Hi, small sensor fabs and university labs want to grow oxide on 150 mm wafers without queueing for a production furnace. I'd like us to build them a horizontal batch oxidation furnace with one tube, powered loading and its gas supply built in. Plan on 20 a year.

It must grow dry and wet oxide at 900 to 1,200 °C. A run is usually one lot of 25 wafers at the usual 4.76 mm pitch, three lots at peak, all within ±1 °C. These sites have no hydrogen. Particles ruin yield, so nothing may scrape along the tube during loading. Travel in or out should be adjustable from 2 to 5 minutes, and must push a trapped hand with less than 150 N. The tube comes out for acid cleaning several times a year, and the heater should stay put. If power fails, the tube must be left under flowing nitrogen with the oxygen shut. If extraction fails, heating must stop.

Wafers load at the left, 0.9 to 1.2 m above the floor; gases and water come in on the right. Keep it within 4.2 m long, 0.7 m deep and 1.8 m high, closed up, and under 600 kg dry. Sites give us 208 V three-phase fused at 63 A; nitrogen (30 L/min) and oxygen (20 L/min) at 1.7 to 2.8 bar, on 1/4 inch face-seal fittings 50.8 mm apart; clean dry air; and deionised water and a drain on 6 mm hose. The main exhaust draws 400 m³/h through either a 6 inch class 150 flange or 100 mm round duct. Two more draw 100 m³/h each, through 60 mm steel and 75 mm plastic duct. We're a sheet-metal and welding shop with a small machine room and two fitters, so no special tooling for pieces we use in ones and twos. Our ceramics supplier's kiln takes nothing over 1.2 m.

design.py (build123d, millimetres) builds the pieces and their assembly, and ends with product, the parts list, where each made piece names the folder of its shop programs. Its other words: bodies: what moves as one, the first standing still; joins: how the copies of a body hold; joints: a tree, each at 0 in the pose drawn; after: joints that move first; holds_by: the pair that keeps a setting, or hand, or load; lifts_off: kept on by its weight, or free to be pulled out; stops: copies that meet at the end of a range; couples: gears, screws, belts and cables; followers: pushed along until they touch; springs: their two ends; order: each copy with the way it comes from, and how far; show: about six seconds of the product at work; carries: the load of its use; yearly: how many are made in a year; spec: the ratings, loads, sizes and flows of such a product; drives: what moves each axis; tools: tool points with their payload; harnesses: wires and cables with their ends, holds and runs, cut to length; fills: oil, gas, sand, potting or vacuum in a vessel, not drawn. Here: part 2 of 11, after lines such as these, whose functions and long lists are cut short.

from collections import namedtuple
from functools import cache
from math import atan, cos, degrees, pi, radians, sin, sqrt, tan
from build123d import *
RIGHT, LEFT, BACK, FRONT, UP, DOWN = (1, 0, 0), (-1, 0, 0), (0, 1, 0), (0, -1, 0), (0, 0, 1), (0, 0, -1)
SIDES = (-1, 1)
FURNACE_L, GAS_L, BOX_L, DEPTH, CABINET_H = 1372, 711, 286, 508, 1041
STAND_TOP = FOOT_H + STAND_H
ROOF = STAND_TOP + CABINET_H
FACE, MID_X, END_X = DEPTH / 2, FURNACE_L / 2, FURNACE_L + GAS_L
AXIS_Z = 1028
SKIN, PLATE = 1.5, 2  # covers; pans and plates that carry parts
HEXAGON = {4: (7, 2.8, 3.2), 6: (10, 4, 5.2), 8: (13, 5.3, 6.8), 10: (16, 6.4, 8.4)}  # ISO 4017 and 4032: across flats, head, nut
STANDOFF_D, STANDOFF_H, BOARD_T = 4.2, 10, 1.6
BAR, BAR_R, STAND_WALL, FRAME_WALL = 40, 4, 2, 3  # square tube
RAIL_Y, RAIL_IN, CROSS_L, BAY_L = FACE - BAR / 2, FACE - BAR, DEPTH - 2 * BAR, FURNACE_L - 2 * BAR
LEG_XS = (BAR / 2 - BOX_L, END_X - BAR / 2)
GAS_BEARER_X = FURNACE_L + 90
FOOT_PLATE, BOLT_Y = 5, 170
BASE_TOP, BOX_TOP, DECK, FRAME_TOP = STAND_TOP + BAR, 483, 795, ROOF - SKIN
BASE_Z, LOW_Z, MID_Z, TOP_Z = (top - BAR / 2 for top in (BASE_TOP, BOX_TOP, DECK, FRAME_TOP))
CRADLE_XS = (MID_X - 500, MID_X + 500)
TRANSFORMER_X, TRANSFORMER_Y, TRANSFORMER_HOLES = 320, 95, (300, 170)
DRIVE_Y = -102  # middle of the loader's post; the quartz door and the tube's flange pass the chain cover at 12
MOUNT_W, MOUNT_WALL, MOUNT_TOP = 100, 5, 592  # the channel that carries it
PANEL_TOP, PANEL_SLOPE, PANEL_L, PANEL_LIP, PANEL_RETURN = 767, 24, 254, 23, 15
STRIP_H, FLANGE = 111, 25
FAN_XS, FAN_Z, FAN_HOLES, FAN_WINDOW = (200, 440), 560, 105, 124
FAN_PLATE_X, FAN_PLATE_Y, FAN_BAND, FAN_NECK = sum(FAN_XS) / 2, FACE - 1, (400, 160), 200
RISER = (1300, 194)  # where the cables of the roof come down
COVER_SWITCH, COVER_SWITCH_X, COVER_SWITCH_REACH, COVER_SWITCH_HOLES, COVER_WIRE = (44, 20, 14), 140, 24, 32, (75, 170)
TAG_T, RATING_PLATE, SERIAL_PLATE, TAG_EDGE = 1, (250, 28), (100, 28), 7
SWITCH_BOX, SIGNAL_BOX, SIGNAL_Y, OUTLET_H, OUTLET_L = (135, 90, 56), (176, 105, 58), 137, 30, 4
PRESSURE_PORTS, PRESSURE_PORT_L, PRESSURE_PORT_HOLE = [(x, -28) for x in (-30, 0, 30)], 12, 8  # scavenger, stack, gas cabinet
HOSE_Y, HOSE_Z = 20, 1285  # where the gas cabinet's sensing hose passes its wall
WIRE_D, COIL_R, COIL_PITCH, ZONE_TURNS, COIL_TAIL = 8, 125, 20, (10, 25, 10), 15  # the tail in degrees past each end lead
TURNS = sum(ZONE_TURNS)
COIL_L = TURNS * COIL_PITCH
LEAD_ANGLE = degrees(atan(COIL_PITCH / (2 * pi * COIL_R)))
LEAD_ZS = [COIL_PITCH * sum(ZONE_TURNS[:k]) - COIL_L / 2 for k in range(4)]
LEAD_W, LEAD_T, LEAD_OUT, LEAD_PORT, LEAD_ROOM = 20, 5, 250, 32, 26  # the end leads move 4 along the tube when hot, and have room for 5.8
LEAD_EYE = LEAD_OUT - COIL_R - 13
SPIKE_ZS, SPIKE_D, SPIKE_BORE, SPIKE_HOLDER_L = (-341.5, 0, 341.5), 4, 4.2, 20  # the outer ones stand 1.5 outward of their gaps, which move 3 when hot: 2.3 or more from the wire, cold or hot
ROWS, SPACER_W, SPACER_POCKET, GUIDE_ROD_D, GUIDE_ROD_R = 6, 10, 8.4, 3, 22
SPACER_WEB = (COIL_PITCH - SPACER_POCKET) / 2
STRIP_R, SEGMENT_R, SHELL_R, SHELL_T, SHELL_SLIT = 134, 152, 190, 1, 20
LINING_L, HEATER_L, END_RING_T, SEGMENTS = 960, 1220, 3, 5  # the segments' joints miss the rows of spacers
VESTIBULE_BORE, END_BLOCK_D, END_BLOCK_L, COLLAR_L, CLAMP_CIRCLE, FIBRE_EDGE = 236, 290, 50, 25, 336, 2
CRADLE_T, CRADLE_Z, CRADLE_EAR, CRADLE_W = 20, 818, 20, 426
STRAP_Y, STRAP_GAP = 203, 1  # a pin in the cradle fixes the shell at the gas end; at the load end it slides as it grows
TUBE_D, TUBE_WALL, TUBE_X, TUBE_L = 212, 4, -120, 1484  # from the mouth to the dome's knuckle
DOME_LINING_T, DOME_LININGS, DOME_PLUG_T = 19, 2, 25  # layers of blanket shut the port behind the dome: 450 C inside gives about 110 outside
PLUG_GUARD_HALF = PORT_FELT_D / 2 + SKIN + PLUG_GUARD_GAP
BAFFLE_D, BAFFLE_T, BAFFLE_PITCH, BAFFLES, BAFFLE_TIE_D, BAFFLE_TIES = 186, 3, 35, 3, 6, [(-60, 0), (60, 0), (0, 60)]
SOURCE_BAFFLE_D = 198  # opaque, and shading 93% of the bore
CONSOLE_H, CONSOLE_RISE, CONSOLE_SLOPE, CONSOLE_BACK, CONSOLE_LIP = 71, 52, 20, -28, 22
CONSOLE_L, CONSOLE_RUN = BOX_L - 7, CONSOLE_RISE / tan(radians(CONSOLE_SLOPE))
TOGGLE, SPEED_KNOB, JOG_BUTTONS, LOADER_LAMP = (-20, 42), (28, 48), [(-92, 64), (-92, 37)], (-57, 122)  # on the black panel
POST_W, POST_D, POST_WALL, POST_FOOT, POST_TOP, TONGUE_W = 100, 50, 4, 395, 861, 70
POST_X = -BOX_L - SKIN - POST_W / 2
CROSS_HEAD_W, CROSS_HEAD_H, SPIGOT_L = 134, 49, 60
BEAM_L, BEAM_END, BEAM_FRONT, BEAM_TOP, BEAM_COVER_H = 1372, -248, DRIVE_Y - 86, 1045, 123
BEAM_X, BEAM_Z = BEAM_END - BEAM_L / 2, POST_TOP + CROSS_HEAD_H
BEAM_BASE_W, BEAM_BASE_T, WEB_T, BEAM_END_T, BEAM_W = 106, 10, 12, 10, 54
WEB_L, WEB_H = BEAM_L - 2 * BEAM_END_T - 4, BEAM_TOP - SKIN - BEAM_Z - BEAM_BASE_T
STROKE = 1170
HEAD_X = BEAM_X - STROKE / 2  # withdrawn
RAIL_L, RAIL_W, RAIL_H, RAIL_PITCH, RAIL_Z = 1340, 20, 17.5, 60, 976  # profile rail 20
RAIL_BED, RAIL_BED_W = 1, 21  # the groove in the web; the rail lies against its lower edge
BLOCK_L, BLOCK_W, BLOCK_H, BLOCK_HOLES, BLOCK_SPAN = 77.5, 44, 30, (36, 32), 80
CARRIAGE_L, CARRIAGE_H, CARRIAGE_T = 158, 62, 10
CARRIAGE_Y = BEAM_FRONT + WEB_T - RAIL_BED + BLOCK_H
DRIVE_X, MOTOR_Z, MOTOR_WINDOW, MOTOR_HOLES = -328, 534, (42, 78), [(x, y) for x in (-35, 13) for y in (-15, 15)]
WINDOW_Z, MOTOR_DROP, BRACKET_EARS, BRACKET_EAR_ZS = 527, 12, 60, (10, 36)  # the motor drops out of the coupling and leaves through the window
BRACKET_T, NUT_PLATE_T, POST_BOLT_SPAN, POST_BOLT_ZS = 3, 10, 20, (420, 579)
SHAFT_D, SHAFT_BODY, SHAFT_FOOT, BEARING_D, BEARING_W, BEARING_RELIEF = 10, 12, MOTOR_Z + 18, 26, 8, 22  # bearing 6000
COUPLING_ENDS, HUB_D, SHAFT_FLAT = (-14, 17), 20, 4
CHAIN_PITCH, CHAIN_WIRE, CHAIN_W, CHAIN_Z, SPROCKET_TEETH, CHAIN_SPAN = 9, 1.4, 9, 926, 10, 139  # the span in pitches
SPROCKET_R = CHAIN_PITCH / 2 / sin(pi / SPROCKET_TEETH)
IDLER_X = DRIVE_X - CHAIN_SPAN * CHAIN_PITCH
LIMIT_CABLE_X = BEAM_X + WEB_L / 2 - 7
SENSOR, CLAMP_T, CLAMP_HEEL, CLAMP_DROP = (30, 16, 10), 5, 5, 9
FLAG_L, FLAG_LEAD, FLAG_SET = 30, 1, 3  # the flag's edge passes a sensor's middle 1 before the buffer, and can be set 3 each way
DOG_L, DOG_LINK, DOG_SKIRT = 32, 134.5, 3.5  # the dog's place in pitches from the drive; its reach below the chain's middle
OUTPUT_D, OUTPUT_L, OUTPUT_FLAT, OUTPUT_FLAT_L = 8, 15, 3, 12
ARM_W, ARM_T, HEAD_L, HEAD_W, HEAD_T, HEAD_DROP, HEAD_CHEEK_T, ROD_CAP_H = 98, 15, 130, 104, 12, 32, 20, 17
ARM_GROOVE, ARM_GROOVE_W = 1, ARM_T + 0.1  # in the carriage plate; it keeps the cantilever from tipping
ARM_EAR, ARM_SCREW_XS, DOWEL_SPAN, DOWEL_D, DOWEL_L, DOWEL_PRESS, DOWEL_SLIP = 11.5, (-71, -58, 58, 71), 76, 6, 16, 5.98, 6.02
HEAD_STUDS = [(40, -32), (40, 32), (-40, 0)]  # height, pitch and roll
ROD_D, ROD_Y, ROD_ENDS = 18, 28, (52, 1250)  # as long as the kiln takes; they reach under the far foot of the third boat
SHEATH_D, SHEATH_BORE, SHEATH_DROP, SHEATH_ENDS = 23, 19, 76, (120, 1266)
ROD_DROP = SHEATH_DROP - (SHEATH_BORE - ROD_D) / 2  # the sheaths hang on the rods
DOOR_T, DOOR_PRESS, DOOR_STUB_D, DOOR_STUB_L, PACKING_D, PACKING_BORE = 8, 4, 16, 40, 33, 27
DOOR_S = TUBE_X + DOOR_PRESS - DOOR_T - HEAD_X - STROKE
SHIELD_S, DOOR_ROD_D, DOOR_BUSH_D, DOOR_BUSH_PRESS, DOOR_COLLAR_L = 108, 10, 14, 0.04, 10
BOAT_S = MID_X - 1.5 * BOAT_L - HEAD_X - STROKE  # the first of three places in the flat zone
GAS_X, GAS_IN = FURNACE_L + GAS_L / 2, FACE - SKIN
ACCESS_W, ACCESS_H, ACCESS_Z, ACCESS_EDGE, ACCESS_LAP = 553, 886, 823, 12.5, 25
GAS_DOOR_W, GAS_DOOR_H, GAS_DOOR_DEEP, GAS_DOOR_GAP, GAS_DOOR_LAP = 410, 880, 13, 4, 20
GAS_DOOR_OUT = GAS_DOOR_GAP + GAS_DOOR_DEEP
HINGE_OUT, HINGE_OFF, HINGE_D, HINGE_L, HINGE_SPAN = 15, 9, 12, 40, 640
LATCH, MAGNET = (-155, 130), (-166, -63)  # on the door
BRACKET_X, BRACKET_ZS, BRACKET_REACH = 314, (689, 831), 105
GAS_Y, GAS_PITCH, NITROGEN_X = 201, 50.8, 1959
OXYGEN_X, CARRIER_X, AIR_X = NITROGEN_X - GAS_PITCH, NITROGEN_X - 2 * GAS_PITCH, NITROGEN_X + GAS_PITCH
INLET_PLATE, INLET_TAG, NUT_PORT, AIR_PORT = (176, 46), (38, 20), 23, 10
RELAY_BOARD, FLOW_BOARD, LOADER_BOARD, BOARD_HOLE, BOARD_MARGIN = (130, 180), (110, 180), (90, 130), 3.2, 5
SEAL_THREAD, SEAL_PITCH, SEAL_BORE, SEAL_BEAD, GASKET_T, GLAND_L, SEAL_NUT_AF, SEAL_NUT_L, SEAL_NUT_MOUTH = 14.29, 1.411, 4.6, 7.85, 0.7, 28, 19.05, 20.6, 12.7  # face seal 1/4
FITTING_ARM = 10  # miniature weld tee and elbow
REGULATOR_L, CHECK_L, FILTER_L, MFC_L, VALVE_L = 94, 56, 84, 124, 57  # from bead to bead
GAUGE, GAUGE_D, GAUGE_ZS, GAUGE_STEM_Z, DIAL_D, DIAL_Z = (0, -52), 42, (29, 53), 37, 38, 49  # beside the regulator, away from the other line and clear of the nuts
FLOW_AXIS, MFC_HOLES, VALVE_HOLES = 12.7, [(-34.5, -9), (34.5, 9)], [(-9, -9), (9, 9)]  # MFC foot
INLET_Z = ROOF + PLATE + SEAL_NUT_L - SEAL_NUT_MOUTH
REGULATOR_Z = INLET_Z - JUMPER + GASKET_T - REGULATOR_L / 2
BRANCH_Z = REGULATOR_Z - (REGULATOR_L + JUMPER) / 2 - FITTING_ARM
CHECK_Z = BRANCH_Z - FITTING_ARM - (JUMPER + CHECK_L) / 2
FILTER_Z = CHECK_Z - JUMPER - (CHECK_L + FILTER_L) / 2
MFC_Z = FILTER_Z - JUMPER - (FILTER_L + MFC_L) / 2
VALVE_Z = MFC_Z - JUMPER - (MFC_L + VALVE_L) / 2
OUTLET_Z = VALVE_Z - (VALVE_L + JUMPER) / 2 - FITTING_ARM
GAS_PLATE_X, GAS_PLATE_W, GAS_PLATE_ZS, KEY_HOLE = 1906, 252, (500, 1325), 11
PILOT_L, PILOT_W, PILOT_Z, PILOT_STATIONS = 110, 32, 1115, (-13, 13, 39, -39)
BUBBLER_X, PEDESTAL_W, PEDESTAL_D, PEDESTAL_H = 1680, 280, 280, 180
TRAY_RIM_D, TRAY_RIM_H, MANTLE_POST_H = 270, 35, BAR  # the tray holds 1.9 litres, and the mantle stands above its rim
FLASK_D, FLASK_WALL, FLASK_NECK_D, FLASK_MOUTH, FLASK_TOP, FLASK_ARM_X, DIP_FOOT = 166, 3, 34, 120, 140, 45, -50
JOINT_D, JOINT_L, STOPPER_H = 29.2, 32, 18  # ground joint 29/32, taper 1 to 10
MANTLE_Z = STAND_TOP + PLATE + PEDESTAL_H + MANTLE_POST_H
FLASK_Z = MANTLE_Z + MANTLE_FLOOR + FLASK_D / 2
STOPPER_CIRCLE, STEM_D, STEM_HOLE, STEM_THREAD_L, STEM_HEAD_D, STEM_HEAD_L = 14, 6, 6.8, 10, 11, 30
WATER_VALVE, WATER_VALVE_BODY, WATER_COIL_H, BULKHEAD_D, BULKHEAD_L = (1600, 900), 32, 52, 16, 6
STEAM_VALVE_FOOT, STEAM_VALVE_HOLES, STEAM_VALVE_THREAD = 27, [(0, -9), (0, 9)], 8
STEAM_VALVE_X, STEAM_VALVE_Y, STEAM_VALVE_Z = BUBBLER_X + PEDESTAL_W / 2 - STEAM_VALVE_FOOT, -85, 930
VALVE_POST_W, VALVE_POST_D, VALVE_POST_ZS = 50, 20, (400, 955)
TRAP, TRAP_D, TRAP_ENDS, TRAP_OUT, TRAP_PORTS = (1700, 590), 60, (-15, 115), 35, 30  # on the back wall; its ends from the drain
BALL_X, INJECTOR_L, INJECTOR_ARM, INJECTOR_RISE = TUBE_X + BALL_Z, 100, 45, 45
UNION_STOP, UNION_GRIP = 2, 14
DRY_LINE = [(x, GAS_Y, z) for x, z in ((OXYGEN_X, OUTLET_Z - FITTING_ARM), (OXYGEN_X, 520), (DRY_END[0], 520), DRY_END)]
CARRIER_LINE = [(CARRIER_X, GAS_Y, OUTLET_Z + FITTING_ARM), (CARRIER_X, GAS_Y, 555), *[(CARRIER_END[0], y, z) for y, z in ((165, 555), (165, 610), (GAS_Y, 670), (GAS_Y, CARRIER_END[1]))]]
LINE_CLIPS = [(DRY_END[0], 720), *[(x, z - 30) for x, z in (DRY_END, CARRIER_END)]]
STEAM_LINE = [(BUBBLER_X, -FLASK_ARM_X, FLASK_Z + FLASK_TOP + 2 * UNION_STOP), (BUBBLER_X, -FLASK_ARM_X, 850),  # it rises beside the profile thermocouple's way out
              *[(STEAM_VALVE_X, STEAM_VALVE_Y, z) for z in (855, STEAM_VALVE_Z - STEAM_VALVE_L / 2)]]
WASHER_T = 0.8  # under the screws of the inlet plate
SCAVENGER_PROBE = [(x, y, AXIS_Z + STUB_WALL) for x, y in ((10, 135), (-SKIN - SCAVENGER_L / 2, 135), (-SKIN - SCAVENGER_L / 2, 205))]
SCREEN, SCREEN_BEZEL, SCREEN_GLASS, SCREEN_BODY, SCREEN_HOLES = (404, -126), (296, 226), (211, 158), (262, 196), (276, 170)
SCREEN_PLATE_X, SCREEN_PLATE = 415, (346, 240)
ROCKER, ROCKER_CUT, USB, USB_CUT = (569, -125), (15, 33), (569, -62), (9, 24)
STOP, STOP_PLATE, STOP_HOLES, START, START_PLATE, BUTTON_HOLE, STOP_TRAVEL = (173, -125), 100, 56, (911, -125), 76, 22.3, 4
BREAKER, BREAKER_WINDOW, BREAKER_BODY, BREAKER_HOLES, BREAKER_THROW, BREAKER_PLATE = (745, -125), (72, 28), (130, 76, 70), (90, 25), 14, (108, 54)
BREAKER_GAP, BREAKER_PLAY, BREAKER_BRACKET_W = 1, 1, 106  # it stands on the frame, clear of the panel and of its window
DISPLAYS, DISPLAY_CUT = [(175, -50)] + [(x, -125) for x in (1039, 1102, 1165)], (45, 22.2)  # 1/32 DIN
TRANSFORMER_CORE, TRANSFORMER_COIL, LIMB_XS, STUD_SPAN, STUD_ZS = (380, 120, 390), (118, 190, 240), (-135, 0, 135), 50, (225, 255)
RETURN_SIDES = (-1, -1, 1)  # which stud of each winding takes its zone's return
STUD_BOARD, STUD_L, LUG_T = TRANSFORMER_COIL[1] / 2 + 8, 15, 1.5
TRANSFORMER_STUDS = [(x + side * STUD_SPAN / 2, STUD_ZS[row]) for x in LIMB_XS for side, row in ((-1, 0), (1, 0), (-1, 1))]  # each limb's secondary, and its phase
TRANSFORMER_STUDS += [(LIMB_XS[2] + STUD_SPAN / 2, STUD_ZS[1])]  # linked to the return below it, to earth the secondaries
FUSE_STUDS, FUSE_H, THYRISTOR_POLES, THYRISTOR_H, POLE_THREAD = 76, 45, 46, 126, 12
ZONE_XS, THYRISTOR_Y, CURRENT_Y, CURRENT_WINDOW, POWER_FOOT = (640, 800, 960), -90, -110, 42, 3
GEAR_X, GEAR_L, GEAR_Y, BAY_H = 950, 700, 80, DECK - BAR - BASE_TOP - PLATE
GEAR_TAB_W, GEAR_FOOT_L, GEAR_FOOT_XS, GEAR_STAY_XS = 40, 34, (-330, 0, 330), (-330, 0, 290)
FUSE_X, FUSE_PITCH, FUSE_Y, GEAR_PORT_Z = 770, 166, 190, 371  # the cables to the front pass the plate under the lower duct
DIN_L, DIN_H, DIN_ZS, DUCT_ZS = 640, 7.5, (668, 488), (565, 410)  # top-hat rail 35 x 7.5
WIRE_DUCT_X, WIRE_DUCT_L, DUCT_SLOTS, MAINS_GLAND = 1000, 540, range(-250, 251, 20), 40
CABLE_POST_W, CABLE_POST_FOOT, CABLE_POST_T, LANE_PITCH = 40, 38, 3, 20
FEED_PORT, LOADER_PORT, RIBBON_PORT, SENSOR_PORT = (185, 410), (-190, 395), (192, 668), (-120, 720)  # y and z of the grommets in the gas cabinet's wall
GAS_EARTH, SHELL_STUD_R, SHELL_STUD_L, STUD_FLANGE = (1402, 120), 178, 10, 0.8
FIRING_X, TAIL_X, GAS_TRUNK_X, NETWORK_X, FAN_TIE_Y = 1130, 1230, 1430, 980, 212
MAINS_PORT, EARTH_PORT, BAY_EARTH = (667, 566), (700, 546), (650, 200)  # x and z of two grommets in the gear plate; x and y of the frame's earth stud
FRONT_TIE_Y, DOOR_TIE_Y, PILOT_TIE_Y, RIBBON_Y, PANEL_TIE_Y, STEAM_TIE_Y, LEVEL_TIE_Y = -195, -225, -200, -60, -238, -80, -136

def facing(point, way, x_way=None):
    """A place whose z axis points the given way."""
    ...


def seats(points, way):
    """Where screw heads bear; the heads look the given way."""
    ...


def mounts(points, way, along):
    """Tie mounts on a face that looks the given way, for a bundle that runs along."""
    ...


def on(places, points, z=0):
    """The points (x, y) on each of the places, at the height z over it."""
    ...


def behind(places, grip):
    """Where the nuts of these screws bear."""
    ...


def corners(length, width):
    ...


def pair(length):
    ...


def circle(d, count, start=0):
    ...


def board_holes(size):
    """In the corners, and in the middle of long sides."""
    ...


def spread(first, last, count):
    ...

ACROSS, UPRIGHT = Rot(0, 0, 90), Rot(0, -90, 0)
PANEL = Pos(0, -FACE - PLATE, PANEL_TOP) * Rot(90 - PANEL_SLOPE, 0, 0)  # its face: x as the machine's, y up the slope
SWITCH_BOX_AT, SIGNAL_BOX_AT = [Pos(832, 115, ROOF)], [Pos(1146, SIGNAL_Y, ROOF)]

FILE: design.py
ROOF_GROMMET = seats([(RISER[0], SIGNAL_Y, ROOF)], UP)
PRESSURE_PORT_AT = on(SWITCH_BOX_AT, PRESSURE_PORTS)
PROBE_PORT = seats(SCAVENGER_PROBE[:1], RIGHT)

# Heater: z along the tube toward the gas end, x to the front
HEATER = facing((MID_X, 0, AXIS_Z), RIGHT, FRONT)
ROW_ANGLES = [360 * (k + 0.5) / ROWS for k in range(ROWS)]
SPACER_ROWS = [[HEATER * Rot(0, 0, a) * Pos(COIL_R, 0, COIL_PITCH * (a / 360 + k - 0.5) - COIL_L / 2) for k in range(TURNS + 1)] for a in ROW_ANGLES]
ANCHOR_AT = [min(row, key=lambda at: abs(at.position.X - MID_X)) for row in SPACER_ROWS[1:-1]]
GUIDE_ROD_AT = on([row[0] for row in SPACER_ROWS], [(GUIDE_ROD_R, 0)], COIL_L / 2)
ROD_STOP_AT = [at * Rot(0, turn, 0) * Pos(0, 0, COIL_L / 2 + SPACER_WEB) for at in GUIDE_ROD_AT for turn in (180, 0)]
INNER_STRIP_AT = [HEATER * Rot(0, 0, 360 * k / ROWS) for k in range(ROWS)]
SEGMENT_AT = [HEATER * Rot(0, 0, 360 * k / SEGMENTS) * Rot(180 * (k > SEGMENTS / 2), 0, 0) for k in range(SEGMENTS)]  # the upper two are the lower two, end for end
LEAD_AT = [HEATER * Pos(0, 0, z) * Rot(LEAD_ANGLE, 0, 0) * Pos(COIL_R, 0, WIRE_D / 2) for z in LEAD_ZS]
LEAD_BUSH_AT = [at * facing((SHELL_R - COIL_R, 0, LEAD_T / 2), RIGHT) for at in LEAD_AT]
LEAD_EYES = on(LEAD_AT, [(LEAD_EYE, 0)], LEAD_T)
LEAD_BOLTS = on(LEAD_EYES[:1], [(0, 0)]) + on(LEAD_EYES[1:], [(0, 0)], LUG_T)  # the inner leads serve two zones, and have a lug on each side
LEAD_NUTS = behind(LEAD_EYES[:-1], LEAD_T + LUG_T) + behind(LEAD_EYES[-1:], LEAD_T)
SPIKE_HOLDER_AT = [HEATER * facing((SHELL_R, 0, z), RIGHT) for z in SPIKE_ZS]
SPIKE_SCREWS = [at * facing((-SPIKE_D / 2 - 6, 0, 12), LEFT) for at in SPIKE_HOLDER_AT]
HEATER_ENDS = [HEATER * Rot(0, turn, 0) * Pos(0, 0, HEATER_L / 2) for turn in (180, 0)]
CLAMP_HOLES = circle(CLAMP_CIRCLE, 4, 45)
CLAMP_RING_SEATS = on(HEATER_ENDS, CLAMP_HOLES, COLLAR_L - END_RING_T + PLATE)
CRADLE_AT = [Pos(x, 0, CRADLE_Z) for x in CRADLE_XS]
STRAP_AT = on(CRADLE_AT, [(0, 0)], AXIS_Z - CRADLE_Z)
SHELL_PIN_AT = behind(STRAP_AT[1:], SHELL_R - SHELL_T + 0.1)
STRAP_SEATS = on(CRADLE_AT, [(0, side * STRAP_Y) for side in SIDES], CRADLE_EAR + STRAP_GAP + SKIN)
JACK_BOLTS = seats([(x, side * BOLT_Y, DECK - BAR) for x in CRADLE_XS for side in SIDES], DOWN)
JACK_LOCK_NUTS, JACK_LOWER_NUTS, JACK_UPPER_NUTS = (behind(JACK_BOLTS, z - DECK + BAR) for z in (DECK + PLATE, CRADLE_Z - HEXAGON[8][2], CRADLE_Z + CRADLE_EAR))
TUBE = facing((TUBE_X, 0, AXIS_Z), RIGHT)  # z from the mouth along the tube, y up
SOURCE_BAFFLES = TUBE * Pos(0, (SOURCE_BAFFLE_D - TUBE_D) / 2 + TUBE_WALL, 1290)
SOURCE_BAFFLE_AT = [SOURCE_BAFFLES * Pos(0, 0, k * BAFFLE_PITCH) for k in range(BAFFLES)]
DOME_SLEEVE = facing((FURNACE_L + SKIN, 0, AXIS_Z), RIGHT)
DOME_PLUG_AT = [DOME_SLEEVE * Pos(0, 0, DOME_LININGS * DOME_LINING_T + DOME_PLUG_T / 2) * Rot(0, turn, 0) * Pos(0, 0, -DOME_PLUG_T / 2) for turn in (180, 0)]
PLUG_GUARD_AT = [DOME_SLEEVE * Pos()]
PLUG_GUARD_SEATS = on(PLUG_GUARD_AT, pair(2 * PLUG_GUARD_HALF + 2 * SKIN + FLANGE), SKIN)
PLUG_GUARD_NUTS = behind(PLUG_GUARD_SEATS, 2 * SKIN)

# Loader box
CONSOLE_AT = [Pos(CONSOLE_L / 2 - BOX_L, -FACE - SKIN, BOX_TOP)]
CONSOLE_D, CONSOLE_TOP = CONSOLE_BACK + FACE + SKIN, CONSOLE_H + CONSOLE_RISE
BLACK_PANEL = CONSOLE_AT[0] * Pos(0, 0, CONSOLE_H) * Rot(CONSOLE_SLOPE, 0, 0) * Pos(0, 0, PLATE)
BLACK_SEATS = on([BLACK_PANEL * Pos(0, 13)], pair(CONSOLE_L - 20)) + on([CONSOLE_AT[0] * Pos(0, CONSOLE_D - 13, CONSOLE_TOP)], [(-90, 0), (CONSOLE_L / 2 - 10, 0)], PLATE)
BLACK_NUTS = behind(BLACK_SEATS, PLATE + SKIN)
TOGGLE_AT, SPEED_KNOB_AT, JOG_AT, LOADER_LAMP_AT = (on([BLACK_PANEL], points) for points in ([TOGGLE], [SPEED_KNOB], JOG_BUTTONS, [LOADER_LAMP]))
SMALL_PANEL_NUTS, JOG_NUTS = behind(TOGGLE_AT + SPEED_KNOB_AT, PLATE), behind(JOG_AT + LOADER_LAMP_AT, PLATE)
CONSOLE_GROMMET = seats([(-236, DRIVE_Y, BOX_TOP + CONSOLE_TOP + PLATE)], UP)
LOADER_BOARD_AT = [CONSOLE_AT[0] * Pos(80, 140, STANDOFF_H)]
LOADER_BOARD_SEATS, LOADER_STANDOFFS = (on(LOADER_BOARD_AT, board_holes(LOADER_BOARD), z) for z in (BOARD_T, -STANDOFF_H))

# Post and drive
LOADER_POST_AT, CROSS_HEAD_AT = [Pos(POST_X, DRIVE_Y, POST_FOOT)], [Pos(POST_X, DRIVE_Y, POST_TOP)]
POST_BOLTS = seats([(MOUNT_WALL - BOX_L, DRIVE_Y + side * POST_BOLT_SPAN / 2, z) for z in POST_BOLT_ZS for side in SIDES], RIGHT)
MOTOR_BRACKET_SEATS = seats([(MOUNT_WALL + BRACKET_T - BOX_L, DRIVE_Y + side * BRACKET_EARS / 2, MOTOR_Z + sum(BRACKET_EAR_ZS) / 2) for side in SIDES], RIGHT)
NUT_PLATE_AT = seats([(-BOX_L - SKIN - POST_WALL, DRIVE_Y, z) for z in POST_BOLT_ZS], LEFT)
TONGUE_SEATS = seats([(POST_X + x, DRIVE_Y - POST_D / 2, POST_TOP + 19) for x in (-24, 0, 24)], FRONT)
SPIGOT_SEATS = seats([(POST_X + x, DRIVE_Y + POST_D / 2, POST_TOP - 45) for x in (-35, 0, 35)], BACK)
MOTOR_AT, MOTOR_SHAFT_AT, MOTOR_BRACKET_AT = ([Pos(DRIVE_X, DRIVE_Y, MOTOR_Z) * Rot(0, 0, turn)] for turn in (180, 0, 0))
MOTOR_SEATS = on(MOTOR_AT, MOTOR_HOLES, BRACKET_T)
COUPLING_AT, SPROCKET_AT = [Pos(DRIVE_X, DRIVE_Y, SHAFT_FOOT)], [Pos(DRIVE_X, DRIVE_Y, CHAIN_Z)]
COUPLING_SCREWS = seats([(DRIVE_X + flat + 6, DRIVE_Y, SHAFT_FOOT + z) for flat, z in ((OUTPUT_FLAT, -6), (SHAFT_FLAT, 8))], RIGHT)
SPROCKET_SCREW = seats([(DRIVE_X + SHAFT_FLAT + 6, DRIVE_Y, CHAIN_Z + 8)], RIGHT)
BEARING_AT = [Pos(DRIVE_X, DRIVE_Y, BEAM_Z - BEARING_W)]
IDLER_NUT = seats([(IDLER_X, DRIVE_Y, BEAM_Z)], DOWN)

# Beam
BEAM = Pos(BEAM_X, BEAM_FRONT, BEAM_Z)
BEAM_SEATS = on([Pos(POST_X, DRIVE_Y, BEAM_Z + BEAM_BASE_T)], corners(CROSS_HEAD_W - 22, 24))
WEB_SEATS = behind(on([BEAM], [(x, WEB_T / 2) for x in spread(-640, 640, 9)]), 0)
BEAM_GROMMET = seats([(LIMIT_CABLE_X, DRIVE_Y, BEAM_Z + BEAM_BASE_T)], UP)
BEAM_END_AT = on([BEAM], pair(WEB_L + BEAM_END_T))
BEAM_END_SEATS = [BEAM * facing((side * (WEB_L / 2 + BEAM_END_T), WEB_T / 2, z), (side, 0, 0)) for side in SIDES for z in (30, 110)]
BUFFER_AT = [facing((BEAM_X + side * WEB_L / 2, CARRIAGE_Y + 4, RAIL_Z + 25), (-side, 0, 0)) for side in SIDES]
BEAM_COVER_SEATS = on([BEAM], [(x, 7) for x in spread(-414, 414, 3)], BEAM_TOP - BEAM_Z)
CHAIN_COVER_SEATS = seats([(BEAM_X + x, BEAM_FRONT + BEAM_BASE_W + SKIN, BEAM_Z + BEAM_BASE_T / 2) for x in spread(-500, 500, 4)], BACK)
RAIL_AT = [facing((BEAM_X, BEAM_FRONT + WEB_T - RAIL_BED, RAIL_Z), BACK)]
RAIL_HOLES = [(RAIL_PITCH * k, 0) for k in range(-11, 12)]
RAIL_SEATS = on(RAIL_AT, RAIL_HOLES, 9)
SENSOR_AT = on(RAIL_AT, [(x, -(CARRIAGE_H + SENSOR[1]) / 2 - 3.5) for x in (2 * FLAG_LEAD - FLAG_L - STROKE / 2, STROKE / 2)], RAIL_BED)
SENSOR_HOLES = pair(20)
SENSOR_SEATS = on(SENSOR_AT, SENSOR_HOLES, SENSOR[2])

# Carriage, head and cantilever
BLOCK_AT = on([RAIL_AT[0] * Pos(-STROKE / 2, 0)], pair(BLOCK_SPAN))
BLOCK_SEATS = on(BLOCK_AT, corners(*BLOCK_HOLES), BLOCK_H + 5)
CARRIAGE_AT, ARM_AT = [Pos(HEAD_X, CARRIAGE_Y, RAIL_Z)], [Pos(HEAD_X, 0, RAIL_Z)]
ARM_ROOT = CARRIAGE_Y + CARRIAGE_T - ARM_GROOVE
ARM_SEATS = seats([(HEAD_X + x, ARM_ROOT + ARM_EAR, RAIL_Z) for x in ARM_SCREW_XS], BACK)
DOWEL_AT = seats([(HEAD_X + x, CARRIAGE_Y + 0.5, RAIL_Z) for x, _ in pair(DOWEL_SPAN)], BACK)
FLAG_AT, DOG_AT = on(CARRIAGE_AT, [(0, 0)], CARRIAGE_H / 2), on(CARRIAGE_AT, [(DRIVE_X - DOG_LINK * CHAIN_PITCH - HEAD_X, 0)], -CARRIAGE_H / 2)
FLAG_HOLES = [(side * 8, CARRIAGE_T / 2) for side in SIDES]
FLAG_SEATS = on(FLAG_AT, FLAG_HOLES, PLATE)
DOG_H, DOG_REACH = RAIL_Z - CARRIAGE_H / 2 - CHAIN_Z + DOG_SKIRT, DRIVE_Y - SPROCKET_R - CHAIN_WIRE / 2 - CARRIAGE_Y
DOG_SEATS = behind(on(DOG_AT, [(side * 10, CARRIAGE_T / 2) for side in SIDES]), DOG_H - 5)
CHAIN_CLAMP_AT = [DOG_AT[0] * facing((0, DOG_REACH, -CLAMP_DROP), BACK)]
CHAIN_CLAMP_SEATS = on(CHAIN_CLAMP_AT, pair(14), CLAMP_T)
HEAD, CANTILEVER = Pos(HEAD_X, 0, AXIS_Z), facing((HEAD_X, 0, AXIS_Z), RIGHT)
HEAD_STUD_AT = on(ARM_AT, HEAD_STUDS, 50 - ARM_T / 2)
HEAD_LOWER_NUTS, HEAD_UPPER_NUTS = on([HEAD], HEAD_STUDS, -HEAD_DROP - HEXAGON[8][2]), on([HEAD], HEAD_STUDS, HEAD_T - HEAD_DROP)
HEAD_PLATE_AT = on([HEAD], [(0, 0)], -HEAD_DROP)
HEAD_CHEEK_AT, ROD_CAP_AT, DOOR_BUSH_AT = ([CANTILEVER * Pos(0, 0, s) for s in (-HEAD_L / 2 - HEAD_CHEEK_T, HEAD_L / 2)] for _ in range(3))
HEAD_CHEEK_SEATS = [HEAD * facing((side * (HEAD_L / 2 + HEAD_CHEEK_T), y, HEAD_T / 2 - HEAD_DROP), (side, 0, 0)) for side in SIDES for y in (-44, -18, 18, 44)]
ROD_CAP_SEATS = seats([(HEAD_X + x, y, AXIS_Z - ROD_DROP - ROD_CAP_H) for x, _ in pair(HEAD_L + HEAD_CHEEK_T) for y in (-45, 0, 45)], DOWN)
ROD_SPOTS, SHEATH_SPOTS = ([(side * ROD_Y, -drop) for side in SIDES] for drop in (ROD_DROP, SHEATH_DROP))
DOOR = CANTILEVER * Pos(0, 0, DOOR_S)
DOOR_COLLAR_AT = on([CANTILEVER], [(0, 0)], HEAD_L / 2 - DOOR_COLLAR_L)
DOOR_COLLAR_SCREW = [HEAD * Pos((HEAD_L - DOOR_COLLAR_L) / 2, 0, DOOR_ROD_D / 2 + 6)]
DOOR_PIN_AT = [DOOR * facing((0, 0, 10 - DOOR_STUB_L), BACK)]
OUTER_SEAL_AT, INNER_SEAL_AT = behind(on([DOOR], SHEATH_SPOTS), 0), on([DOOR], SHEATH_SPOTS, DOOR_T)
DOOR_BAFFLES, BOAT = CANTILEVER * Pos(0, 0, 440), CANTILEVER * Pos(0, 0, BOAT_S)

# Gas cabinet
GAS = Pos(GAS_X, 0, STAND_TOP)
GAS_WALL_AT = on([GAS], pair(GAS_L))
GAS_FLANGE_XS = (FURNACE_L + 14, END_X - 14)
GAS_BOLTS = seats([(x, side * BOLT_Y, STAND_TOP + PLATE) for x in (GAS_BEARER_X, LEG_XS[1]) for side in SIDES], UP)
GAS_NUTS = behind(GAS_BOLTS, PLATE + BAR)
GAS_TIE_SEATS = seats([(FURNACE_L + SKIN, side * 100, MID_Z) for side in SIDES], RIGHT)
GAS_SIDE_SEATS = [seat for x in GAS_FLANGE_XS for seat in seats([(x, y, ROOF) for y in (-215, 0, 215)], UP) + seats([(x, FACE, z) for z in spread(350, 1220, 4)], BACK)]
GAS_ROOF_SEATS = seats([(GAS_X + x, 14 - FACE, ROOF) for x in (-300, 0, 300)], UP)
GAS_SIDE_NUTS, GAS_ROOF_NUTS = behind(GAS_SIDE_SEATS, 2 * SKIN), behind(GAS_ROOF_SEATS, 2 * SKIN)
SPARE_SEAT = seats([(1857, 94, ROOF)], UP)
SPARE_NUT = behind(SPARE_SEAT, SKIN)  # a fixing point for the supply lines' clip
ACCESS_AT = [facing((GAS_X, -FACE, ACCESS_Z), FRONT)]
ACCESS_YS = spread(ACCESS_EDGE - ACCESS_H / 2, ACCESS_H / 2 - ACCESS_EDGE, 4)
ACCESS_SEATS = on(ACCESS_AT, [(side * (ACCESS_W / 2 - ACCESS_EDGE), y) for side in SIDES for y in ACCESS_YS] + [(0, y) for y in ACCESS_YS[::3]], SKIN)
ACCESS_NUTS = behind(ACCESS_SEATS, 2 * SKIN)
SIDE_BRACKET_AT = [Pos(GAS_X + side * BRACKET_X, -GAS_IN, sum(BRACKET_ZS) / 2) * Rot(0, turn, 0) for side, turn in zip(SIDES, (180, 0))]
SIDE_BRACKET_SEATS = seats([(GAS_X + side * BRACKET_X, -FACE, z) for side in SIDES for z in BRACKET_ZS], FRONT)
SIDE_BRACKET_NUTS = behind(SIDE_BRACKET_SEATS, 2 * SKIN)
GAS_DOOR = facing((END_X + GAS_DOOR_OUT, 0, ACCESS_Z), RIGHT)  # its face: x to the back, y up
HINGE_AT = [Pos(END_X + HINGE_OUT, GAS_DOOR_W / 2 + HINGE_OFF, ACCESS_Z + side * HINGE_SPAN / 2) for side in SIDES]
HINGE_WING_AT = on(HINGE_AT, [(0, 0)])
LATCH_AT, MAGNET_AT = on([GAS_DOOR], [LATCH]), behind(on([GAS_DOOR], [MAGNET]), SKIN)
LATCH_NUT, LATCH_CAM_AT, LATCH_SCREW = behind(LATCH_AT, SKIN), behind(LATCH_AT, GAS_DOOR_OUT + SKIN), behind(LATCH_AT, GAS_DOOR_OUT + SKIN + 3)
DOOR_SWITCH_AT = [facing((GAS_X + BRACKET_X + 13, MAGNET[0], ACCESS_Z + MAGNET[1]), RIGHT)]
DOOR_SWITCH_HOLES = [(0, -15), (0, 15)]

MAGNET_SEATS, DOOR_SWITCH_SEATS = (behind(on(at, DOOR_SWITCH_HOLES), SKIN) for at in (MAGNET_AT, DOOR_SWITCH_AT))
INLET_PLATE_AT = [Pos(NITROGEN_X, GAS_Y, ROOF)]
INLET_SEATS = on(INLET_PLATE_AT, corners(INLET_PLATE[0] - 12, INLET_PLATE[1] - 12), PLATE)
INLET_NUTS = behind(INLET_SEATS, PLATE + SKIN)
INLET_SCREWS = on(INLET_SEATS, [(0, 0)], WASHER_T)
VENT = Pos(GAS_X, 0, ROOF)
WALL_GROMMET = seats([(FURNACE_L + SKIN, *port) for port in (FEED_PORT, LOADER_PORT, RIBBON_PORT, SENSOR_PORT)], RIGHT)
HOSE_GROMMET = seats([(FURNACE_L + SKIN, HOSE_Y, HOSE_Z)], RIGHT)
RELAY_BOARD_AT, FLOW_BOARD_AT = (seats([(FURNACE_L + STANDOFF_H, y, 510)], RIGHT) for y in (-160, 30))
GAS_BOARD_SEATS = on(RELAY_BOARD_AT, board_holes(RELAY_BOARD), BOARD_T) + on(FLOW_BOARD_AT, board_holes(FLOW_BOARD), BOARD_T)
GAS_STANDOFFS = on(GAS_BOARD_SEATS, [(0, 0)], -BOARD_T - STANDOFF_H)

# Gas loops: the gas runs downward
LOOP_XS = (NITROGEN_X, OXYGEN_X, CARRIER_X)
GAS_PLATE_AT = [Pos(GAS_PLATE_X, GAS_IN, GAS_PLATE_ZS[0])]
GAS_PLATE_SEATS = seats([(GAS_PLATE_X + x, FACE, z) for x, _ in pair(GAS_PLATE_W - 26) for z in spread(GAS_PLATE_ZS[0] + 14, GAS_PLATE_ZS[1] - 14, 3)], BACK)
GAS_PLATE_NUTS = behind(GAS_PLATE_SEATS, SKIN + PLATE)
REGULATOR_AT, MFC_AT, VALVE_AT, PILOT_AT = ([facing((x, GAS_Y + FLOW_AXIS, z), FRONT, DOWN) for x in xs] for xs, z in ((LOOP_XS[:2], REGULATOR_Z), (LOOP_XS, MFC_Z), (LOOP_XS, VALVE_Z), ([AIR_X], PILOT_Z)))
DIAL_AT = [at * Pos(0, side * GAUGE[1], DIAL_Z) for at, side in zip(REGULATOR_AT, SIDES)]
REGULATOR_AT[0] *= Rot(0, 0, 180)  # the nitrogen's gauge is in the opposite port
CHECK_AT, FILTER_AT = [Pos(x, GAS_Y, CHECK_Z) for x in LOOP_XS], [facing((x, GAS_Y, FILTER_Z), FRONT, DOWN) for x in LOOP_XS]
VALVE_SEATS, MFC_SEATS = behind(on(REGULATOR_AT + VALVE_AT, VALVE_HOLES), PLATE), behind(on(MFC_AT + PILOT_AT, MFC_HOLES), PLATE)
KEY_HOLES = behind(on(REGULATOR_AT + VALVE_AT, VALVE_HOLES) + on(MFC_AT, MFC_HOLES), FACE - GAS_Y - FLOW_AXIS)  # in the back wall: regulators, valves and flow controllers are unscrewed with the gas plate in place
INLET_AT = seats([(x, GAS_Y, INLET_Z) for x in LOOP_XS[:2]], DOWN)
LOOP_PARTS = ((REGULATOR_Z, REGULATOR_L), (CHECK_Z, CHECK_L), (FILTER_Z, FILTER_L), (MFC_Z, MFC_L), (VALVE_Z, VALVE_L))
# Each loop's glands from the top; a gland's z runs from its bead to its weld end. The carrier loop branches off behind the oxygen regulator.
GLANDS = [[facing((x, GAS_Y, z + side * (length / 2 + GASKET_T)), (0, 0, side)) for z, length in LOOP_PARTS[first:] for side in (1, -1)] for x, first in zip(LOOP_XS, (0, 0, 1))]
GLANDS = [INLET_AT[k:k + 1] + glands for k, glands in enumerate(GLANDS)]
SEAL_NUTS, GASKETS = ([on(glands, [(0, 0)], z) for glands in GLANDS] for z in (0, -GASKET_T))
PLUG_AT = behind(INLET_AT, GASKET_T)
TEE_AT = [Pos(OXYGEN_X, GAS_Y, BRANCH_Z) * Rot(0, 0, 180), Pos(OXYGEN_X, GAS_Y, OUTLET_Z)]
ELBOW_AT = [Pos(CARRIER_X, GAS_Y, BRANCH_Z) * Rot(180, 0, 0), Pos(NITROGEN_X, GAS_Y, OUTLET_Z) * Rot(0, 0, 180)]
CROSS_TUBE_AT = [at * facing((FITTING_ARM, 0, 0), RIGHT) for at in TEE_AT]
BRANCH_CLIP_AT = seats([(x, GAS_Y + FLOW_AXIS, z) for x, z in ((OXYGEN_X - GAS_PITCH / 2, BRANCH_Z), (OXYGEN_X + GAS_PITCH / 2, OUTLET_Z))], FRONT)
BRANCH_CLIP_AT += mounts([(x, GAS_Y + FLOW_AXIS, z) for x, z in LINE_CLIPS], FRONT, UP)
BRANCH_CLIP_SEATS = behind(BRANCH_CLIP_AT, PLATE)

# Bubbler
PEDESTAL_AT, MANTLE_AT = [Pos(BUBBLER_X, 0, STAND_TOP + PLATE)], [Pos(BUBBLER_X, 0, MANTLE_Z) * Rot(0, 0, -90)]
PEDESTAL_SEATS = on(PEDESTAL_AT, corners(PEDESTAL_W + FLANGE, PEDESTAL_D - 40), PLATE)
MANTLE_HOLES = circle(160, 3)
PEDESTAL_NUTS, MANTLE_SEATS = behind(PEDESTAL_SEATS, 2 * PLATE), behind(on(MANTLE_AT, MANTLE_HOLES), MANTLE_POST_H + PLATE)
INJECTOR = facing((BALL_X, 0, AXIS_Z), RIGHT)
LINE_UNION_AT = [Pos(x, y, z + UNION_STOP) for x, y, z in ((BALL_X + INJECTOR_ARM, 0, AXIS_Z + INJECTOR_RISE), (BUBBLER_X, FLASK_ARM_X, FLASK_Z + FLASK_TOP), DRY_LINE[-1], CARRIER_LINE[-1])]
STEAM_UNION_AT = [Pos(*STEAM_LINE[0]) * Pos(0, 0, -UNION_STOP), INJECTOR * Pos(0, 0, INJECTOR_L + UNION_STOP)]
STEAM_VALVE_AT, VALVE_POST_AT = [facing((STEAM_VALVE_X, STEAM_VALVE_Y, STEAM_VALVE_Z), UP, BACK)], [Pos(BUBBLER_X + PEDESTAL_W / 2, STEAM_VALVE_Y, VALVE_POST_ZS[0])]
STEAM_VALVE_SEATS = on([STEAM_VALVE_AT[0] * facing((0, -STEAM_VALVE_FOOT, 0), FRONT)], STEAM_VALVE_HOLES, PLATE)
TRAP_AT = seats([(TRAP[0], GAS_IN, TRAP[1])], FRONT)
TRAP_NUT = behind(TRAP_AT, SKIN)
STOPPER_AT = [Pos(BUBBLER_X, 0, FLASK_Z + FLASK_MOUTH)]
STOPPER_PORTS = circle(STOPPER_CIRCLE, 3, 180)
STOPPER_PORT_AT = on(STOPPER_AT, STOPPER_PORTS, STOPPER_H)  # water, level, temperature
WATER_VALVE_AT = seats([(WATER_VALVE[0], GAS_IN, WATER_VALVE[1])], FRONT)
WATER_VALVE_NUT = behind(WATER_VALVE_AT, SKIN)

# Control panel
SCREEN_PLATE_AT = on([PANEL], [(SCREEN_PLATE_X, SCREEN[1])])
SCREEN_PLATE_SEATS = on(SCREEN_PLATE_AT, corners(SCREEN_PLATE[0] - 18, SCREEN_PLATE[1] - 22), PLATE)
SCREEN_AT, ROCKER_AT, USB_AT = (on([PANEL], [point], PLATE) for point in (SCREEN, ROCKER, USB))
SCREEN_SEATS = behind(on(SCREEN_AT, corners(*SCREEN_HOLES)), PLATE)
STOP_AT, START_AT, DISPLAY_AT = on([PANEL], [STOP], TAG_T), on([PANEL], [START], TAG_T), on([PANEL], DISPLAYS)
STOP_PLATE_SEATS, BUTTON_NUTS = on(STOP_AT, corners(STOP_HOLES, STOP_HOLES)), behind(STOP_AT + START_AT, TAG_T + PLATE)
BREAKER_AT, BREAKER_BRACKET_AT = on([PANEL], [BREAKER], -PLATE - BREAKER_GAP), [Pos(BREAKER[0], -FACE - PLATE, PANEL_TOP)]
BREAKER_SEATS = behind(on(BREAKER_AT, corners(*BREAKER_HOLES)), BREAKER_BODY[2] + BRACKET_T)
BREAKER_BRACKET_SEATS = seats([(BREAKER[0] + x, BRACKET_T - CROSS_L / 2, MID_Z + z) for x, z in corners(70, 16)], BACK)

# Power bay
TRANSFORMER_AT = [Pos(TRANSFORMER_X, TRANSFORMER_Y, BASE_TOP + PLATE)]
TRANSFORMER_BOLTS = on(TRANSFORMER_AT, corners(*TRANSFORMER_HOLES), 5)
TRANSFORMER_NUTS = behind(TRANSFORMER_BOLTS, 5 + PLATE + BAR)
THYRISTOR_AT, FUSE_AT = [Pos(x, THYRISTOR_Y, BASE_TOP + PLATE) for x in ZONE_XS], [Pos(FUSE_X + k * FUSE_PITCH, FUSE_Y, BASE_TOP + PLATE) for k in range(3)]
CURRENT_AT = [Pos(TRANSFORMER_X + x + side * STUD_SPAN / 2, CURRENT_Y, BASE_TOP + PLATE) for x, side in zip(LIMB_XS, RETURN_SIDES)]
CABLE_POST_AT = [Pos(520, -50, BASE_TOP + PLATE), Pos(862, -45, BASE_TOP + PLATE) * ACROSS]
THYRISTOR_HOLES, FUSE_HOLES, CURRENT_HOLES = [(0, -85), (0, 85)], pair(124), pair(80)
FUSE_SEATS = on(FUSE_AT, FUSE_HOLES, POWER_FOOT)
FRONT_SEATS = (on(THYRISTOR_AT, THYRISTOR_HOLES, POWER_FOOT) + on(CURRENT_AT, CURRENT_HOLES, POWER_FOOT)
               + on(CABLE_POST_AT, [(side * CABLE_POST_W / 4, -CABLE_POST_FOOT / 2) for side in SIDES], CABLE_POST_T))
POWER_SEATS = FRONT_SEATS + FUSE_SEATS
POWER_NUTS = behind(POWER_SEATS, POWER_FOOT + PLATE)
WINDING_NUTS = [TRANSFORMER_AT[0] * facing((x, -STUD_BOARD - LUG_T, z), FRONT) for x, z in TRANSFORMER_STUDS]
FUSE_NUTS = [at * Pos(side * FUSE_STUDS / 2, 0, FUSE_H + LUG_T) * ACROSS for at in FUSE_AT for side in SIDES]
POLES = [(0, side * THYRISTOR_POLES / 2) for side in SIDES]
POLE_SEATS = on(THYRISTOR_AT, POLES, THYRISTOR_H + LUG_T)
# In the bay's floor, under the start plate, in the gas cabinet's floor, and beside the transformer
EARTH_STUDS = [Pos(*BAY_EARTH, BASE_TOP), *behind(on([PANEL * Pos(*START)], corners(STOP_HOLES, STOP_HOLES)[:1]), 0), Pos(*GAS_EARTH, STAND_TOP), Pos(545, 45, BASE_TOP)]
EARTH_NUTS = on(EARTH_STUDS, [(0, 0)], PLATE + LUG_T)
SHELL_STUD_AT = on(HEATER_ENDS[1:], [(-SHELL_STUD_R, 0)])  # on the heater's end ring
SHELL_NUT = on(SHELL_STUD_AT, [(0, 0)], STUD_FLANGE + LUG_T)
GEAR_PLATE_AT = [Pos(GEAR_X, GEAR_Y, BASE_TOP + PLATE)]
GEAR_FOOT_SEATS = seats([(GEAR_X + x, GEAR_Y + GEAR_FOOT_L - 12, BASE_TOP + 2 * PLATE) for x in GEAR_FOOT_XS], UP)
GEAR_FOOT_NUTS = behind(GEAR_FOOT_SEATS, 2 * PLATE)
GEAR_TOP_SEATS = seats([(GEAR_X + x, RAIL_Y, DECK - BAR - PLATE) for x in GEAR_STAY_XS], DOWN)
GEAR_PORTS = [(x, GEAR_PORT_Z) for x in (*[FUSE_X + (k - 0.5) * FUSE_PITCH for k in range(4)], FIRING_X, TAIL_X)] + [MAINS_PORT, EARTH_PORT]
GEAR_GROMMETS = seats([(x, GEAR_Y, z) for x, z in GEAR_PORTS], BACK)
DIN_RAIL_AT, WIRE_DUCT_AT = (mounts([(x, GEAR_Y, z) for z in zs], BACK, LEFT) for x, zs in ((GEAR_X, DIN_ZS), (WIRE_DUCT_X, DUCT_ZS)))
DIN_SEATS, WIRE_DUCT_SEATS = on(DIN_RAIL_AT, [(-310, 0), (0, 0), (310, 0)], 1), on(WIRE_DUCT_AT, [(-250, 0), (0, 0), (250, 0)], PLATE)


def on_rail(rail, *xs):
    """Units at these places along the machine's x, from the rail's middle."""
    return on(DIN_RAIL_AT[rail:rail + 1], [(-x, 0) for x in xs], DIN_H)


FAN_PLATE_AT = [Pos(FAN_PLATE_X, FAN_PLATE_Y, BASE_TOP + PLATE)]
FAN_FOOT_SEATS, FAN_TOP_SEATS = (seats([(FAN_PLATE_X + x, RAIL_Y, z) for x, _ in pair(FAN_NECK - 24)], way) for z, way in ((BASE_TOP + 2 * PLATE, UP), (DECK - BAR - PLATE, DOWN)))
FAN_AT = seats([(x, FAN_PLATE_Y - PLATE, FAN_Z) for x in FAN_XS], FRONT)
FAN_SEATS = behind(on(FAN_AT, corners(FAN_HOLES, FAN_HOLES)), PLATE)
MAINS_GLAND_AT = seats([(560, 150, BASE_TOP)], DOWN)
MAINS_GLAND_NUT = behind(MAINS_GLAND_AT, PLATE)

# Tie mounts
BAY_FLOOR, GAS_FLOOR, GAS_WALL = BASE_TOP + PLATE, STAND_TOP + PLATE, FURNACE_L + SKIN
BOX_TIE_Y = DRIVE_Y + 37  # under the notch in the console's floor
FRONT_TIES, FAN_TIES, BOX_TIE = (mounts([(x, y, BAY_FLOOR) for x in xs], UP, LEFT) for y, xs in (
    (FRONT_TIE_Y, (880, 720, 560, 360, 120)), (FAN_TIE_Y, (550, 330)), (BOX_TIE_Y, (-135,))))
FIRING_TIES, TAIL_TIES = (mounts([(x, y, BAY_FLOOR) for y in (10, -130)], UP, FRONT) for x in (FIRING_X, TAIL_X))
PANEL_TIES = behind(on([PANEL], [(x, PANEL_TIE_Y) for x in (1195, 1000, 780, 520, 300)]), PLATE)
LOOP_TIE = mounts([(TAIL_X, -CROSS_L / 2, LOW_Z)], BACK, UP)
RETURN_TIES = mounts([(at.position.X, -CROSS_L / 2, LOW_Z) for at in CURRENT_AT], BACK, UP)
SPIKE_TIES = mounts([(x, -RAIL_Y, DECK - BAR) for x in (400, 600, 780, 940, 1240)], DOWN, RIGHT)
MODULE_TIES = mounts([(CRADLE_XS[1] - BAR / 2, y, MID_Z) for y in (-110, 30)], LEFT, BACK)
ROOF_TIES = mounts([(x, RAIL_IN, TOP_Z) for x in (900, 1220)], FRONT, RIGHT)
SCAVENGER_HOSE_TIES = mounts([(x, RAIL_IN, TOP_Z) for x in (150, 420, 680)], FRONT, RIGHT)
VENT_HOSE_TIES = mounts([(x, HOSE_Y, ROOF - SKIN) for x in (1220, 1000)], DOWN, LEFT)
COVER_POST_TIE, COVER_DECK_TIES = mounts([(BAR, RAIL_Y, 560)], RIGHT, UP), mounts([(COVER_WIRE[0] - 20, y, DECK + PLATE) for y in (110, -140)], UP, FRONT)
POST_TIES = mounts([(FURNACE_L - BAR, RAIL_Y, z) for z in (1160, 960)], LEFT, DOWN)
GEAR_TIES = mounts([(GEAR_X + GEAR_L / 2 - 10, GEAR_Y, z) for z in (640, 490)], BACK, UP)
NETWORK_TIE = mounts([(NETWORK_X, GEAR_Y + FLANGE / 2, DECK - BAR)], UP, BACK)
BEAM_TIES = mounts([(x, BEAM_FRONT + WEB_T, BEAM_TOP - 12) for x in spread(-1440, -300, 5)], BACK, RIGHT)
GAS_TIES = mounts([(GAS_TRUNK_X, y, GAS_FLOOR) for y in (140, -60)], UP, FRONT)
DOOR_TIES = mounts([(x, DOOR_TIE_Y, GAS_FLOOR) for x in (1490, 1750, 2010)], UP, RIGHT)
JAMB_TIE = mounts([(END_X - SKIN, DOOR_TIE_Y, 580)], LEFT, UP)
BRACKET_TIE, PILOT_WALL_TIE = (mounts([(x, PILOT_TIE_Y, z)], RIGHT, UP) for x, z in ((GAS_X - BRACKET_X - 13 + SKIN, 760), (GAS_WALL, 1100)))
HOOD_TIES = mounts([(x, PILOT_TIE_Y, ROOF - SKIN) for x in (1490, 1720, 1950)], DOWN, RIGHT)
STEAM_HOSE_TIES = mounts([(2040, 20, ROOF - SKIN)], DOWN, FRONT) + mounts([(x, STEAM_TIE_Y, ROOF - SKIN) for x in (1940, 1740)], DOWN, LEFT)
WATER_TIES = mounts([(WATER_VALVE[0], y, ROOF - SKIN) for y in (-120, 150)], DOWN, BACK) + mounts([(WATER_VALVE[0], GAS_IN, 1120)], FRONT, DOWN)
LEVEL_TIE = mounts([(GAS_WALL, LEVEL_TIE_Y, 840)], RIGHT, UP)
TRAP_TIE = mounts([(TRAP[0] - TRAP_PORTS / 2, GAS_IN, 1000)], FRONT, UP)
RIBBON_TIE, FLOW_WALL_TIE = (mounts([(GAS_WALL, y, z)], RIGHT, BACK) for y, z in ((50, RIBBON_PORT[1]), (150, MFC_Z)))
FLOW_BACK_TIES = mounts([(x, GAS_IN, MFC_Z) for x in (1470, 1690)], FRONT, RIGHT)
HOSE_TIES = mounts([(AIR_X, GAS_Y + FLOW_AXIS, z) for z in (950, 820)], FRONT, DOWN)
FRAME_MOUNTS = {"Box floor": BOX_TIE, "Low rail": LOOP_TIE + RETURN_TIES, "Front mid rail": SPIKE_TIES, "Bearer-4": MODULE_TIES, "Top rail-2": ROOF_TIES + SCAVENGER_HOSE_TIES,
                "Rear left post": COVER_POST_TIE, "Rear right post": POST_TIES}
GAS_MOUNTS = {"Gas floor": GAS_TIES + DOOR_TIES, "Gas right wall": JAMB_TIE, "Gas left wall": PILOT_WALL_TIE + RIBBON_TIE + FLOW_WALL_TIE + LEVEL_TIE}
TIE_MOUNTS = {**FRAME_MOUNTS, **GAS_MOUNTS, "Floor pan": FRONT_TIES + FAN_TIES + FIRING_TIES + TAIL_TIES, "Gear plate": GEAR_TIES + NETWORK_TIE, "Side bracket-1": BRACKET_TIE,
              "Gas hood": HOOD_TIES + FLOW_BACK_TIES + STEAM_HOSE_TIES + WATER_TIES + TRAP_TIE, "Gas plate": HOSE_TIES, "Beam web": BEAM_TIES,
              "Control panel": PANEL_TIES, "Roof cap": VENT_HOSE_TIES, "Heat barrier": COVER_DECK_TIES}
